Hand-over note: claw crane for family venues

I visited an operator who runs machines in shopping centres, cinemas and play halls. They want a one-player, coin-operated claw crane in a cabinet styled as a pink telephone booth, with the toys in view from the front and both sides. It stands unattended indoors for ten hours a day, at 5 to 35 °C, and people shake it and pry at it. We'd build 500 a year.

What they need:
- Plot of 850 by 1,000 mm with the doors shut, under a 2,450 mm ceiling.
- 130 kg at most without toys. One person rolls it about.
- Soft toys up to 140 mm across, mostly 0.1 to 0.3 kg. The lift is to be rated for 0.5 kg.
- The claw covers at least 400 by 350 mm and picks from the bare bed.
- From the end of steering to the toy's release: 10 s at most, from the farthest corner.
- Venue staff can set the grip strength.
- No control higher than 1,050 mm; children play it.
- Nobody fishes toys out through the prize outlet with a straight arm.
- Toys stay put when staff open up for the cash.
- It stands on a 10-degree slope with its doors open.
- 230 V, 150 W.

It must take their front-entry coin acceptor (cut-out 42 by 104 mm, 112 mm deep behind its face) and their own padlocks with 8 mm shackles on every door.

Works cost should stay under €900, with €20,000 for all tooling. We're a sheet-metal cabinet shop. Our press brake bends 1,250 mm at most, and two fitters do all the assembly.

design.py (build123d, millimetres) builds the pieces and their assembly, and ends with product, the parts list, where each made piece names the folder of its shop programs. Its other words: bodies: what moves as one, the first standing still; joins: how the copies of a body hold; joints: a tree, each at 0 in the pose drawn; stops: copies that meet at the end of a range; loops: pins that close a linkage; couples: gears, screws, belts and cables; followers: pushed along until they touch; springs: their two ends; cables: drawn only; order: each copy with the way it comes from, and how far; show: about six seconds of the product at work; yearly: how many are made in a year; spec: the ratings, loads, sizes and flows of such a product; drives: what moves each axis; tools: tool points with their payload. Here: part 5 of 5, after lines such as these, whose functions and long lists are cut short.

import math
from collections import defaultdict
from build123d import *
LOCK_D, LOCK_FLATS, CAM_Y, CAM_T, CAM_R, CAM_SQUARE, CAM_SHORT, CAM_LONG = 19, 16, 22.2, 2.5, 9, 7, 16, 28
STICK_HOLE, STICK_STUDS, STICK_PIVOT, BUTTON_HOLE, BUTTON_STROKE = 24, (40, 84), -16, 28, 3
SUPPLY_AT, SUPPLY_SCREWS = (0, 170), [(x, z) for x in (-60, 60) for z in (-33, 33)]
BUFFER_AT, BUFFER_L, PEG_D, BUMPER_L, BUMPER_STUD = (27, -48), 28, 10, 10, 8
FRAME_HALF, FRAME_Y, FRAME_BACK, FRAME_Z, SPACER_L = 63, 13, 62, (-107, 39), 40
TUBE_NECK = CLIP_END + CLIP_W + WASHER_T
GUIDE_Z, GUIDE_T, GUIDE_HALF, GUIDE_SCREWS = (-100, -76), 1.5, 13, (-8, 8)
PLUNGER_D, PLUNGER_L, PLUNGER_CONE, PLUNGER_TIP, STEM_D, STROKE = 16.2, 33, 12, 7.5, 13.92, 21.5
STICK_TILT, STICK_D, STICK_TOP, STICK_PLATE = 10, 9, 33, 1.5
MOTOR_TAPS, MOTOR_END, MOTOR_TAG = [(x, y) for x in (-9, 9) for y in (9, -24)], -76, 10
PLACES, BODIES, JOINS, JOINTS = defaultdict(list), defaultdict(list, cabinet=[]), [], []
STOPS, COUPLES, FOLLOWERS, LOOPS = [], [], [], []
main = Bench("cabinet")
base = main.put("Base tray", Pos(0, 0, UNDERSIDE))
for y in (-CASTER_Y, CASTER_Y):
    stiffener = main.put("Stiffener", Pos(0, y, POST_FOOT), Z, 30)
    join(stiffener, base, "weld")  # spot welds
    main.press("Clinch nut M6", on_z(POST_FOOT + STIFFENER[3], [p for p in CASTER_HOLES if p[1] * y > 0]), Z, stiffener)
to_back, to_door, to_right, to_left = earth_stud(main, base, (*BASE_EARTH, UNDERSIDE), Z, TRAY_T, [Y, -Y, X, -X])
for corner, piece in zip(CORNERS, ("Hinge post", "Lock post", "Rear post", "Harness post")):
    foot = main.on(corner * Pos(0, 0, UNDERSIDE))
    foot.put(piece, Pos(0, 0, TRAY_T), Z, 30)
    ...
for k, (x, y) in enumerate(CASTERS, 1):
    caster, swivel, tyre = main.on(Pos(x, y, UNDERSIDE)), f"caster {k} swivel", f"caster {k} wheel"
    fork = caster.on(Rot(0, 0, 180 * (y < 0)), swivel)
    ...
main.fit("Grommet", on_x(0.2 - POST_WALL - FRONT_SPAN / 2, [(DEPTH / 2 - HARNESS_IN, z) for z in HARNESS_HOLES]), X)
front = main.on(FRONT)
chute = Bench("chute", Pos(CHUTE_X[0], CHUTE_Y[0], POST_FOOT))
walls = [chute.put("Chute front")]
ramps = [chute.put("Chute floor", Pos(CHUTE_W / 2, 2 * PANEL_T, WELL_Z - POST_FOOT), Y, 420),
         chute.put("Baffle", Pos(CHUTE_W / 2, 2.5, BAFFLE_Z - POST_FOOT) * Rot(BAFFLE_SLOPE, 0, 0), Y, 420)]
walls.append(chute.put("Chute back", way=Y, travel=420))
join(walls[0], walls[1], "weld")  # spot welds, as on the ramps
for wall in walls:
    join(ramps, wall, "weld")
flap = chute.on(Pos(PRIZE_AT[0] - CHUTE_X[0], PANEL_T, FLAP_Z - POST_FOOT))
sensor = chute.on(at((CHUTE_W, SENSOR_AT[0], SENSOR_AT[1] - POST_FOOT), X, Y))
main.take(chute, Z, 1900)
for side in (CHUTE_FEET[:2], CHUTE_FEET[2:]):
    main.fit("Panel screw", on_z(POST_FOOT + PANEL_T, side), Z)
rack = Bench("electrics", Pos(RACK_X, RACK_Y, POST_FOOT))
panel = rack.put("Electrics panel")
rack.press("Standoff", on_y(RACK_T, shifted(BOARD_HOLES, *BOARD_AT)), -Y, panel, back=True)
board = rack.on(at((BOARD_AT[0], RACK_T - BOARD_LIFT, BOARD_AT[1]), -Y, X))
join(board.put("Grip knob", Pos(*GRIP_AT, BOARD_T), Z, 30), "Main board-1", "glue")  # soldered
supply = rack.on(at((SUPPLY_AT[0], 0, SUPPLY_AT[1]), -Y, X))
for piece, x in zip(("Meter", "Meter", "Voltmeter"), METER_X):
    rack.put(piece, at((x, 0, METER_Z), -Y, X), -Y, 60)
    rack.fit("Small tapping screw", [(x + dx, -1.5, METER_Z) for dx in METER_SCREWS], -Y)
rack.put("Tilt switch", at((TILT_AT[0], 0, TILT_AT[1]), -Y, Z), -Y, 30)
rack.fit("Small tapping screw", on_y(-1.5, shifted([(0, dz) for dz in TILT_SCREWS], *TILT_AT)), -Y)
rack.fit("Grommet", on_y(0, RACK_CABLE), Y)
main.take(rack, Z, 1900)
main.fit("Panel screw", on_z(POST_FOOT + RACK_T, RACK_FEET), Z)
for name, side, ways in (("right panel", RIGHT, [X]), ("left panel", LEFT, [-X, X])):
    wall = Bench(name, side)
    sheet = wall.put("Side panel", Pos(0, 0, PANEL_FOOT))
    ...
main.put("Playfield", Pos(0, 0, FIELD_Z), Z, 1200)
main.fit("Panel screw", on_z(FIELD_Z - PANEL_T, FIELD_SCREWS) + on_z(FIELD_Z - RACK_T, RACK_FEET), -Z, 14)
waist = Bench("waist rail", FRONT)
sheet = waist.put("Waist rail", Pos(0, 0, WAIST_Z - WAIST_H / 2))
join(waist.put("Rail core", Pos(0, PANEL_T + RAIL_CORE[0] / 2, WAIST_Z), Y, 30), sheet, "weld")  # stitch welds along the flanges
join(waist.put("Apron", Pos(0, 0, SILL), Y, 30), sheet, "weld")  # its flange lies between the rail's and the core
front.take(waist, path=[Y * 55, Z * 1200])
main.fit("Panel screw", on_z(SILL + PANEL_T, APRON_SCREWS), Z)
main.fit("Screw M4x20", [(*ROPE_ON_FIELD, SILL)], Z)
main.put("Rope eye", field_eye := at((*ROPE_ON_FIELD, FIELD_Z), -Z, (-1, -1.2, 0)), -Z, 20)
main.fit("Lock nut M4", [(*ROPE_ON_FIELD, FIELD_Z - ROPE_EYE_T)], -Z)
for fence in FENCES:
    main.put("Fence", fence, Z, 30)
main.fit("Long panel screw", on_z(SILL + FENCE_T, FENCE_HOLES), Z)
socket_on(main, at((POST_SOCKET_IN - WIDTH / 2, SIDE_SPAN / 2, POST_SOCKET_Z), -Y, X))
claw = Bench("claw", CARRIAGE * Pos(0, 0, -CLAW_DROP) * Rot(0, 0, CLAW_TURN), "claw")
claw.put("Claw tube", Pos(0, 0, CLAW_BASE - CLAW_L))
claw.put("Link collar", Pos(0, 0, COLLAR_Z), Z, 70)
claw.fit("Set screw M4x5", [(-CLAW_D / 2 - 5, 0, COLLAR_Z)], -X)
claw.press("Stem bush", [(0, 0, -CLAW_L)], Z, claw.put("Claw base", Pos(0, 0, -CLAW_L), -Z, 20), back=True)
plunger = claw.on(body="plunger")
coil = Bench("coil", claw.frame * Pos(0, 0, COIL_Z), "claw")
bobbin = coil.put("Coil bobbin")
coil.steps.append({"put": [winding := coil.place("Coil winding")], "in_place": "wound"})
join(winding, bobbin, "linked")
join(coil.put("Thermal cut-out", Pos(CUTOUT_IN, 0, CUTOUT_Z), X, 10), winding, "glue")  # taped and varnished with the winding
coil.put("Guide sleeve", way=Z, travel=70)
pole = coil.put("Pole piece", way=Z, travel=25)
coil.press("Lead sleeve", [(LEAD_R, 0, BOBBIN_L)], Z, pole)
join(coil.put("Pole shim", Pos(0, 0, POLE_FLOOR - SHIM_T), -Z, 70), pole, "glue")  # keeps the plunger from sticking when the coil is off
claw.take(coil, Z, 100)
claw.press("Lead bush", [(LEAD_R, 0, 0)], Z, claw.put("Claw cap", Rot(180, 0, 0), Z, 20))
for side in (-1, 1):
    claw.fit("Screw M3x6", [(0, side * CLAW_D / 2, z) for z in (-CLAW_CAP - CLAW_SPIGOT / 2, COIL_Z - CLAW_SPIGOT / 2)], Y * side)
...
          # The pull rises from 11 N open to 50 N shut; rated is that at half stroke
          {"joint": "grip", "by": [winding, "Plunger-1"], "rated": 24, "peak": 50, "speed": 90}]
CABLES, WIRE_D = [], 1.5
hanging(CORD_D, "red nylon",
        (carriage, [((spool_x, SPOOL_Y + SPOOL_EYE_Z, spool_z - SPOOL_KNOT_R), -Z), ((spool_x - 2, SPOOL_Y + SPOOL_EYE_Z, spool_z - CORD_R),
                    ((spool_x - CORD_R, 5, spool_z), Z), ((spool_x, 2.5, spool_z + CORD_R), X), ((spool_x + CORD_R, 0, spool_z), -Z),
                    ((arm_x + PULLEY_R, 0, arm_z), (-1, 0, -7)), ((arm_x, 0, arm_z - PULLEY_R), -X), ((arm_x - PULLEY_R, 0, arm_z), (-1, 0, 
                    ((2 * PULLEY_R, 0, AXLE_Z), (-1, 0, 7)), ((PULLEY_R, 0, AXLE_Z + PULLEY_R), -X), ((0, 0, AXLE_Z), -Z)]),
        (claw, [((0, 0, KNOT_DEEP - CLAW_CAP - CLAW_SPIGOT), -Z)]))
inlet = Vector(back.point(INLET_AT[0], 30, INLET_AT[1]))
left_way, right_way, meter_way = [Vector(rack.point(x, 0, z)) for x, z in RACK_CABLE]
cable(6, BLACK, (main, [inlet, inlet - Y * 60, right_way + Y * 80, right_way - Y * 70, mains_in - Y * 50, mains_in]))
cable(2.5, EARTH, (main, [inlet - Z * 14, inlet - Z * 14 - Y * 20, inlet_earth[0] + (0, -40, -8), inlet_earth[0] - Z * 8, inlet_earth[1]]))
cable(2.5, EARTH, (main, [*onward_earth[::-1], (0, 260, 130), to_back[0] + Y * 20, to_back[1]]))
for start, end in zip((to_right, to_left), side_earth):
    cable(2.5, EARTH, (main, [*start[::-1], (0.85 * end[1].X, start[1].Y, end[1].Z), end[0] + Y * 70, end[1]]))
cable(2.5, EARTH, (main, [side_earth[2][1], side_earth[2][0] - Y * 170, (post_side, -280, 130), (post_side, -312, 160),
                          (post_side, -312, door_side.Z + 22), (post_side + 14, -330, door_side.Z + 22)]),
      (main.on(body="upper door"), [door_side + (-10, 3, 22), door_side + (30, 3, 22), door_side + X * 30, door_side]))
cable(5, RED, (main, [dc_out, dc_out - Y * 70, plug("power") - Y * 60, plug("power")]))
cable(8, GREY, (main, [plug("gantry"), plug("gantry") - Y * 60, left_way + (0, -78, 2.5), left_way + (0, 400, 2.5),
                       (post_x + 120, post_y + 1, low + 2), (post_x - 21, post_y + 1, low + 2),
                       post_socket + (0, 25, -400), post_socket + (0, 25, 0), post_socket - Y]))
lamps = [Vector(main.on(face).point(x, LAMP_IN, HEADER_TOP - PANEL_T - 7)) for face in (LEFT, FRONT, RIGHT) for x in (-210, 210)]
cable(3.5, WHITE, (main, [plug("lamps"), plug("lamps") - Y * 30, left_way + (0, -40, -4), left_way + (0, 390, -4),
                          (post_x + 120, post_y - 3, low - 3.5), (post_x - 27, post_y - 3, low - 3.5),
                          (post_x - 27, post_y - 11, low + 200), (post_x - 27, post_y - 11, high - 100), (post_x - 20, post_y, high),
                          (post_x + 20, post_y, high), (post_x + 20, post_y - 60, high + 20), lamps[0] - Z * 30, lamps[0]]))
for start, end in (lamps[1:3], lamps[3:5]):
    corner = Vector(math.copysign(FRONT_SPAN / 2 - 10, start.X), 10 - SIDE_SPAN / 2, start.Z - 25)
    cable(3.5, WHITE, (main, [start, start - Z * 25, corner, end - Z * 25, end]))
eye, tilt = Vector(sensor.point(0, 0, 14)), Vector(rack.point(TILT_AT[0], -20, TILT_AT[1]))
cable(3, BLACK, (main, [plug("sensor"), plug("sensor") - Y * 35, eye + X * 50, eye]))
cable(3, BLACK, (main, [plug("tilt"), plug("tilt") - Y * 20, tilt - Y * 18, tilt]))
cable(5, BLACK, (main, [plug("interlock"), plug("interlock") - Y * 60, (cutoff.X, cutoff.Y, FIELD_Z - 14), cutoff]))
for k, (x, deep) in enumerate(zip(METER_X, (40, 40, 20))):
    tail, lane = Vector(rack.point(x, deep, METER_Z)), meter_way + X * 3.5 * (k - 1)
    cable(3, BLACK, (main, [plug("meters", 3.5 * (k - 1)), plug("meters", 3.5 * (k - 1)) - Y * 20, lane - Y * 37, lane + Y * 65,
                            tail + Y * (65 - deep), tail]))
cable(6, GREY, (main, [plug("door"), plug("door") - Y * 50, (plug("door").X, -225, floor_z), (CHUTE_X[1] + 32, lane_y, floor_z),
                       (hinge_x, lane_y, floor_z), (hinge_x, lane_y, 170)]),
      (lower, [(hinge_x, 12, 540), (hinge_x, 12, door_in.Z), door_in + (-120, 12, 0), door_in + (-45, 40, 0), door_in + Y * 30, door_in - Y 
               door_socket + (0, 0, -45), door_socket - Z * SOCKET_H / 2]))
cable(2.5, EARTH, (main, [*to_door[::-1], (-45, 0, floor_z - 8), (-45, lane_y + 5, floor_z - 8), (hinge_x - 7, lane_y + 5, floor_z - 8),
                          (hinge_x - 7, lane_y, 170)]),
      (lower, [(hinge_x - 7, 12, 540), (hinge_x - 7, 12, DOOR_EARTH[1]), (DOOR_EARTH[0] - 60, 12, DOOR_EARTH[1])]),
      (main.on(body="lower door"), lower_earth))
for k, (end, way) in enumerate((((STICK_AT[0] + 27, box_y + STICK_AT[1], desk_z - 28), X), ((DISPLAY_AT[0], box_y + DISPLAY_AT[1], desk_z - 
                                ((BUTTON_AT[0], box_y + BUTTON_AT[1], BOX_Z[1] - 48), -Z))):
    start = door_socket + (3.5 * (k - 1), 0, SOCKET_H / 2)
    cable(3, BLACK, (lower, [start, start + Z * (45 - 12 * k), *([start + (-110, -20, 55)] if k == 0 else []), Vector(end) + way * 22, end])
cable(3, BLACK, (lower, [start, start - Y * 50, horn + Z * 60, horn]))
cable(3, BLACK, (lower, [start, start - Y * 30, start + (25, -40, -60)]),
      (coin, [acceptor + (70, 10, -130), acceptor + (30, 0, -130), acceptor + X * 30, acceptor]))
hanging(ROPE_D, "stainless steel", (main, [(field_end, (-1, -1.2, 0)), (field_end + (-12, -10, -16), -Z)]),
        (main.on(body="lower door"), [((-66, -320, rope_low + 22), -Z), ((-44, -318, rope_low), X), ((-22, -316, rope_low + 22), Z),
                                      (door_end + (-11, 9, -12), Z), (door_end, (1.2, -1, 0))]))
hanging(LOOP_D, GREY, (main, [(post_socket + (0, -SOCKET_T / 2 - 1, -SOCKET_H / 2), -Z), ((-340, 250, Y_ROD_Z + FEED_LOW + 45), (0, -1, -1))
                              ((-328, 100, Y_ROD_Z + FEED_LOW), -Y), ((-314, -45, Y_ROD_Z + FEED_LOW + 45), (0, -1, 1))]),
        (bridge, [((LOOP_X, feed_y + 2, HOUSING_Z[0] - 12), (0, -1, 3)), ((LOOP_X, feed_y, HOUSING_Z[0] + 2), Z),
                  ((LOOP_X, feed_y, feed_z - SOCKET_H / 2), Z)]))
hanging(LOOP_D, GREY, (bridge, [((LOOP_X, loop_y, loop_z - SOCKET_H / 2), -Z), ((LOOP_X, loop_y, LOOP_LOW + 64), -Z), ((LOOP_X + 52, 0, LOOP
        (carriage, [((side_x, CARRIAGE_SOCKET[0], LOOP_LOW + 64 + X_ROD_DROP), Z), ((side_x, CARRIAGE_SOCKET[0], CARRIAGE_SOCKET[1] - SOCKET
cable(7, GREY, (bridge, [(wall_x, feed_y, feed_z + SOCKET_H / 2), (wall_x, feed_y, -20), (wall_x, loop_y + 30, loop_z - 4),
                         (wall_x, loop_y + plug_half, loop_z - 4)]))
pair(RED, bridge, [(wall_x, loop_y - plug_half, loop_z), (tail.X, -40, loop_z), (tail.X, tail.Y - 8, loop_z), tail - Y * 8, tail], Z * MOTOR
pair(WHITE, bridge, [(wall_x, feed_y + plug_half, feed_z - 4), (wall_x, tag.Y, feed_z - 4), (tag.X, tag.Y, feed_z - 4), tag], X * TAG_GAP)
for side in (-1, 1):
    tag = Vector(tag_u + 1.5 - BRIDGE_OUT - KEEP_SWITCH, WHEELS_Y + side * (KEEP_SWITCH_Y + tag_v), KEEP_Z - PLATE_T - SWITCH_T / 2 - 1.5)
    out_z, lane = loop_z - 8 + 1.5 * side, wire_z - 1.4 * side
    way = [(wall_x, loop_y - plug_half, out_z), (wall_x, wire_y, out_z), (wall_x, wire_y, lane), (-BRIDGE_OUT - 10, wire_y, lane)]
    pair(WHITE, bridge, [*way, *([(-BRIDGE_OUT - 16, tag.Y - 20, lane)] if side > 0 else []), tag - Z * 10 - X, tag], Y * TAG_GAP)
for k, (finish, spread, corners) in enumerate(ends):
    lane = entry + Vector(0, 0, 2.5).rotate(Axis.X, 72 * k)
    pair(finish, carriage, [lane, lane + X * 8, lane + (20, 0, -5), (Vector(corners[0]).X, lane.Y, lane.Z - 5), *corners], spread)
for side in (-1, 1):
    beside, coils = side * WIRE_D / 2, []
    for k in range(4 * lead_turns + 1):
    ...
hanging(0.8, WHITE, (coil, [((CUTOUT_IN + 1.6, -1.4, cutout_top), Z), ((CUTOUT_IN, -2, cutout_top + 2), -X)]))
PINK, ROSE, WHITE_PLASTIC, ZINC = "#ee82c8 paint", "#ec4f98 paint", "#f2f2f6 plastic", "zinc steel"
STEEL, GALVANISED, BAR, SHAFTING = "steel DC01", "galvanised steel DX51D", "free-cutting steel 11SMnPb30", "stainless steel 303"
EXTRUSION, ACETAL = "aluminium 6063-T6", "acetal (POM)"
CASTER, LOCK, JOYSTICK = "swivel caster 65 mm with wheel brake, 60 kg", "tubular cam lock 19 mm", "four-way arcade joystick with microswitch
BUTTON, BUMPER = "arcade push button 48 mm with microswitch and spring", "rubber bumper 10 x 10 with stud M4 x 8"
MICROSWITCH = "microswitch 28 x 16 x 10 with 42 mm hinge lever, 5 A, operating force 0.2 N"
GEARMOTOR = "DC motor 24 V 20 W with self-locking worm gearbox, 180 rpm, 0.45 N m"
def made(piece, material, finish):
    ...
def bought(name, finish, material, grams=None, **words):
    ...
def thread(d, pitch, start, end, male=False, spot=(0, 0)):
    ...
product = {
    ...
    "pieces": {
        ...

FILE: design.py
        **made("Prize sleeve", STEEL, PINK),
        **made("Pane clip", STEEL, PINK),
        **made("Pane bead", EXTRUSION, PINK),
        **made("Clip pad", "rubber EPDM", "grey rubber"),
        "Side pane": bought("toughened glass 622 x 930 x 5", "clear", "glass"),
        "Door pane": bought("toughened glass 588 x 669 x 4", "clear", "glass"),
        "Mirror": bought("safety-backed mirror glass 652 x 960 x 4", "chrome", "glass"),
        "Roof tape": bought("double-sided acrylic foam tape 6 x 1.6, off the roll", "clear", "foam"),
        "Caster plate": bought(CASTER, ZINC, "steel", 110),
        "Caster fork": bought(CASTER, ZINC, "steel", 130),
        "Caster hub": bought(CASTER, "light grey plastic", "PP", 40),
        "Caster tread": bought(CASTER, "#6e1c20 plastic", "TPU", 35),
        "Upper hinge": bought("piano hinge 712", PINK, "steel"),
        "Upper hinge leaf": bought("piano hinge 712", PINK, "steel"),
        "Lower hinge": bought("piano hinge 786", PINK, "steel"),
        "Lower hinge leaf": bought("piano hinge 786", PINK, "steel"),
        "Coin hinge": bought("piano hinge 300", ROSE, "steel"),
        "Coin hinge leaf": bought("piano hinge 300", ROSE, "steel"),
        "Flap hinge": bought("piano hinge 160", ZINC, "steel"),
        "Flap hinge leaf": bought("piano hinge 160", ZINC, "steel"),
        "Lock barrel": bought(LOCK, "chrome", "zinc", 22, threads=[thread(LOCK_D, 1, 0, -20, True)]),
        "Lock plug": bought(LOCK, "chrome", "brass", 20, threads=[thread(4, 0.7, 0.1 - CAM_Y - CAM_T, 9.1 - CAM_Y - CAM_T)]),
        "Lock nut": bought("lock nut M19 x 1", ZINC, "steel", threads=[thread(LOCK_D, 1, 0, 3)]),
        "Cam washer": bought("heavy washer 4.3 x 12 x 1.6, DIN 7349", ZINC, "steel"),
        "Coin acceptor": bought("comparator coin acceptor 12 V 1 W", "#c4c4cc paint", "ABS", 320),
        "Joystick base": bought(JOYSTICK, "black plastic", "PA6", 130),
        "Joystick lever": bought(JOYSTICK, "chrome", "steel", 50, threads=[thread(6, 1, STICK_TOP, STICK_TOP + 10, True)]),
        "Joystick knob": bought("clear joystick knob M6", "clear", "acrylic", threads=[thread(6, 1, 0, 12)]),
        "Dust washer": bought("joystick dust washer 46", "clear", "acrylic"),
        "Button": bought(BUTTON, "black plastic", "PA6", 22, threads=[thread(BUTTON_HOLE, 1.5, 0, -26, True)]),
        "Button plunger": bought(BUTTON, "#e8b93c plastic", "PC", 6),
        "Button nut": bought("button nut M28 x 1.5", "black plastic", "PA6", threads=[thread(BUTTON_HOLE, 1.5, 0, 6)]),
        "Display": bought("two-digit LED display module 5 V 0.5 W", "black plastic", "ABS", 25),
        "Speaker": bought("loudspeaker 66 mm 8 ohm 3 W", "black plastic", "steel", 95),
        "Prize sensor": bought("infrared prize sensor bar 12 V 0.5 W", "black plastic", "ABS", 45),
        "Tilt switch": bought("tilt switch 12 V 0.1 A", "black plastic", "ABS", 20),
        "Meter": bought("six-digit impulse counter 12 V 1 W", "black plastic", "ABS", 50),
        "Voltmeter": bought("panel voltmeter 0 to 30 V", "black plastic", "ABS", 20),
        "Grip knob": bought("potentiometer 10 kohm for circuit boards, with knob", "black plastic", "PA6", 5),
        "Door switch": bought("plunger door switch 24 V DC 10 A, drawn as pressed", "black plastic", "PA6", 20),
        "Lamp bar": bought("LED light bar 12 V 6 W", WHITE_PLASTIC, "aluminium", 60),
        "Mains inlet": bought("IEC C14 inlet 250 V with switch and 3 A fuse, shrouded", "black plastic", "PA6", 35),
        "Power supply": bought("enclosed power supply 110-240 V 150 W, 24 V 6.5 A", "aluminium", "aluminium", 700,
                               threads=[thread(3, 0.5, 0, 6, spot=p) for p in SUPPLY_SCREWS]),
        "Grommet": bought("grommet 20", "black rubber", "rubber"),
        "Small grommet": bought("grommet 10", "black rubber", "rubber"),
        "Ring terminal": bought("crimp ring terminal M4, earth lug", ZINC, "copper"),
        "Lock washer": bought("serrated lock washer M4, DIN 6798 A", ZINC, "steel"),
        "Spring anchor": bought("grooved pin with neck 4 x 25, DIN 1469", "steel", "steel"),
        "Rope eye": bought("swaged eye M4 for 2 mm wire rope", "stainless steel", "stainless steel"),
        "Loop grommet": bought("split grommet 13", "black rubber", "rubber"),
        "Lead clip": bought("P-clip 3.2", WHITE_PLASTIC, "PA6"),
        "Lead bush": bought("strain-relief bush 4.5", "black rubber", "rubber"),
        "Lead sleeve": bought("insulating silicone bush 4 x 3", "black rubber", "silicone"),
        "Tyre": bought("square-section drive ring 18 x 2.3 x 6, NBR 80 A, drawn as stretched", "grey rubber", "rubber"),
        "Stem bush": bought("wrapped bronze bush 14 x 16 x 20", "bronze", "bronze"),
        "Pole shim": bought("brass washer 3.2 x 7 x 0.5", "brass", "brass"),
        "Gearmotor": bought(GEARMOTOR, "steel", "steel", 190, threads=[thread(3, 0.5, 0, -6, spot=p) for p in MOTOR_TAPS]),
        "Gearmotor shaft": bought(GEARMOTOR, "steel", "steel", 15),
        "Microswitch": bought(MICROSWITCH, "black plastic", "PBT-GF30", 6),
        "Microswitch lever": bought(MICROSWITCH, "stainless steel", "stainless steel", 0.6),
        "Bumper stud": bought(BUMPER, ZINC, "steel", threads=[thread(4, 0.7, 0, -BUMPER_STUD, True)]),
        "Bumper": bought(BUMPER, "black rubber", "rubber"),
        "Socket": bought("keyed 16-way socket and latching plug with cable clamp, 50 V 3 A", WHITE_PLASTIC, "PA6", 12),
        "Terminal block": bought("two-way terminal block 6 A", WHITE_PLASTIC, "PA6", 5),
        "Coil winding": bought("solenoid coil of enamelled copper magnet wire 0.45, 1400 turns, 12.7 ohm, 24 V", "copper", "copper", 170),
        "Thermal cut-out": bought("self-resetting thermal cut-out 100 C, 24 V 3 A, 13.5 x 5.4 x 2.4", WHITE_PLASTIC, "PBT-GF30", 0.5),
        "Drive band": bought("round belt 3 x 240, drawn as stretched to 260", "black rubber", "rubber"),
        "Bush": bought("flanged sintered bronze bush 6 x 10 x 6", "bronze", "sintered bronze"),
        "Shaft collar": bought("shaft collar 6 x 12 x 8", ZINC, "steel", threads=[{**thread(3, 0.5, 0, 0), "from": [6, 0, 4], "to": [3, 0, 4]}]),
        "Spacer": bought("hexagon spacer M3 x 40", "brass", "brass", threads=[thread(3, 0.5, 0, 10), thread(3, 0.5, SPACER_L, SPACER_L - 10)]),
        "Panel screw": {"bought": "TAPPING 4.2x9.5"},
        "Long panel screw": {"bought": "TAPPING 4.2x13"},
        "Small tapping screw": {"bought": "TAPPING 2.9x6.5"},
        "Security screw": bought("pan-head tapping screw 4.2 x 9.5 with pin-hexalobular security drive", ZINC, "steel",
                                 threads=[thread(4.2, -1.4, 0, -9.5, True)]),
        "Post screw": {"bought": "TAPPING 6.3x25"},
        "Screw M3x6": {"bought": "ISO7045 M3x6"},
        "Screw M3x8": {"bought": "ISO7045 M3x8"},
        "Screw M3x16": {"bought": "ISO7045 M3x16"},
        "Screw M4x6": {"bought": "ISO7045 M4x6"},
        "Screw M4x10": {"bought": "ISO7045 M4x10"},
        "Screw M4x20": {"bought": "ISO7045 M4x20"},
        "Screw M5x12": {"bought": "ISO7045 M5x12"},
        "Screw M6x12": {"bought": "ISO7380 M6x12"},
        "Set screw M3x4": {"bought": "ISO4026 M3x4"},
        "Set screw M3x8": {"bought": "ISO4026 M3x8"},
        "Set screw M4x5": {"bought": "ISO4026 M4x5"},
        "Lock nut M3": {"bought": "ISO10511 M3"},
        "Lock nut M4": {"bought": "ISO10511 M4"},
        "Clinch nut M3": {"bought": "CLINCH M3"},
        "Clinch nut M4": {"bought": "CLINCH M4"},
        "Nut M3": {"bought": "ISO4032 M3"},
        "Nut M4": {"bought": "ISO4032 M4"},
        "Clinch nut M6": {"bought": "CLINCH M6"},
        "Standoff": {"bought": "STANDOFF M3x8"},
        "Stud M3": {"bought": "STUD M3x8"},
        "Stud M4": {"bought": "STUD M4x10"},
        "E-clip": {"bought": "DIN6799 5"},
        "Pivot clip": {"bought": "DIN6799 2.3"},
        "Rivet 4x2": {"bought": "RIVET 4x2"},
        "Rivet 4x2.2": {"bought": "RIVET 4x2.2"},
        "Rivet 4x3.4": {"bought": "RIVET 4x3.4"},
        "Finger pin": bought("grooved clevis pin 3, grip 8.5", "stainless steel", "stainless steel"),
        "Link pin": bought("grooved clevis pin 3, grip 5", "stainless steel", "stainless steel"),
    },
    "bodies": dict(BODIES),
    "joins": JOINS,
    "joints": JOINTS,

    "stops": STOPS,
    "loops": LOOPS,
    "couples": COUPLES,
    "followers": FOLLOWERS,
    "drives": DRIVES,
    "tools": [{"on": "Finger hub-1", "at": claw.point(0, 0, -200), "payload_kg": 0.5}],
    "springs": [
        {"copy": "Tube spring-1", "from": ["stop tube", tube.point(0, 0, TUBE_NECK)], "to": ["carriage", carriage.point(0, 0, GUIDE_Z[0])]},
        {"copy": "Arm spring-1", "from": ["carriage", carriage.point(*SPRING_ENDS[0])], "to": ["slack arm", carriage.point(*SPRING_ENDS[1])]}],
    # Rails: mains 110-240 V, 1.5 A, from the inlet through its switch and 3 A fuse to the supply (black cable); earth to the
    #   supply's case, and by its own wires to studs on the back panel, the base, both side panels and both doors.
    #   The inlet's switch cuts all drives. The 24 V for motors and coil runs through the upper door's switch; there is no other stop.
    #   24 V 6.5 A from the supply to the main board (red cable), fused there: motors 3 A, coil 3 A, logic 2 A.
    #   12 V 3 A from the board's LM2596, fused again where it leaves: lamps 2 A; acceptor, prize sensor and meters 0.75 A.
    #   5 V 0.5 A from its 78M05, which limits its own current: controller, display.
    # Bridge, carriage and hoist motors: 0.83 A, one DRV8871 each, started in turn, limited to 1.9 A and braked by it at a switch.
    # Coil: an IRLZ44N with a flyback diode, 1.9 A, pulsed to the grip knob's setting; a 100 C cut-out lies on the winding, in series.
    # Front, rear, left, top and slack switches: pulled-up, filtered inputs; each trips 5 or more before its stop.
    #   The carriage's way to the right is timed from the left switch, and ends on a bumper. There are no encoders or brakes: the worms hold.
    #   All these go by the 16-core harness up the rear left post and the loop to the bridge; the second loop goes on to the
    #   carriage (two motors, two switches), and the coiled lead to the coil.
    # Joystick, button, coin acceptor: filtered inputs; display: clock and data; speaker: an LM386 with a volume trimmer.
    #   All these go by the door harness and the door's socket.
    # Prize sensor and tilt switch: filtered inputs; coin and prize meters: an AO3400A each; voltmeter: across the coil. Each has its own lead.
    "cables": CABLES,
    "order": main.steps,
    "show": [
        {"move": {"bridge": 260}, "seconds": 1.2},
        {"move": {"carriage": 280}, "seconds": 1.2},
        {"move": {"hoist": round(math.degrees(500 / CORD_R))}, "seconds": 1.5},
        {"move": {"grip": STROKE}, "seconds": 0.4},
        {"move": {"hoist": 0}, "seconds": 1.5},
        {"move": OVER_CHUTE, "seconds": 1.5},
        {"move": {"grip": 0}, "seconds": 0.4}],
    "spec": {"size": [760, 860, 2200], "grams": 113000, "volts": 230, "watts": 150},
}
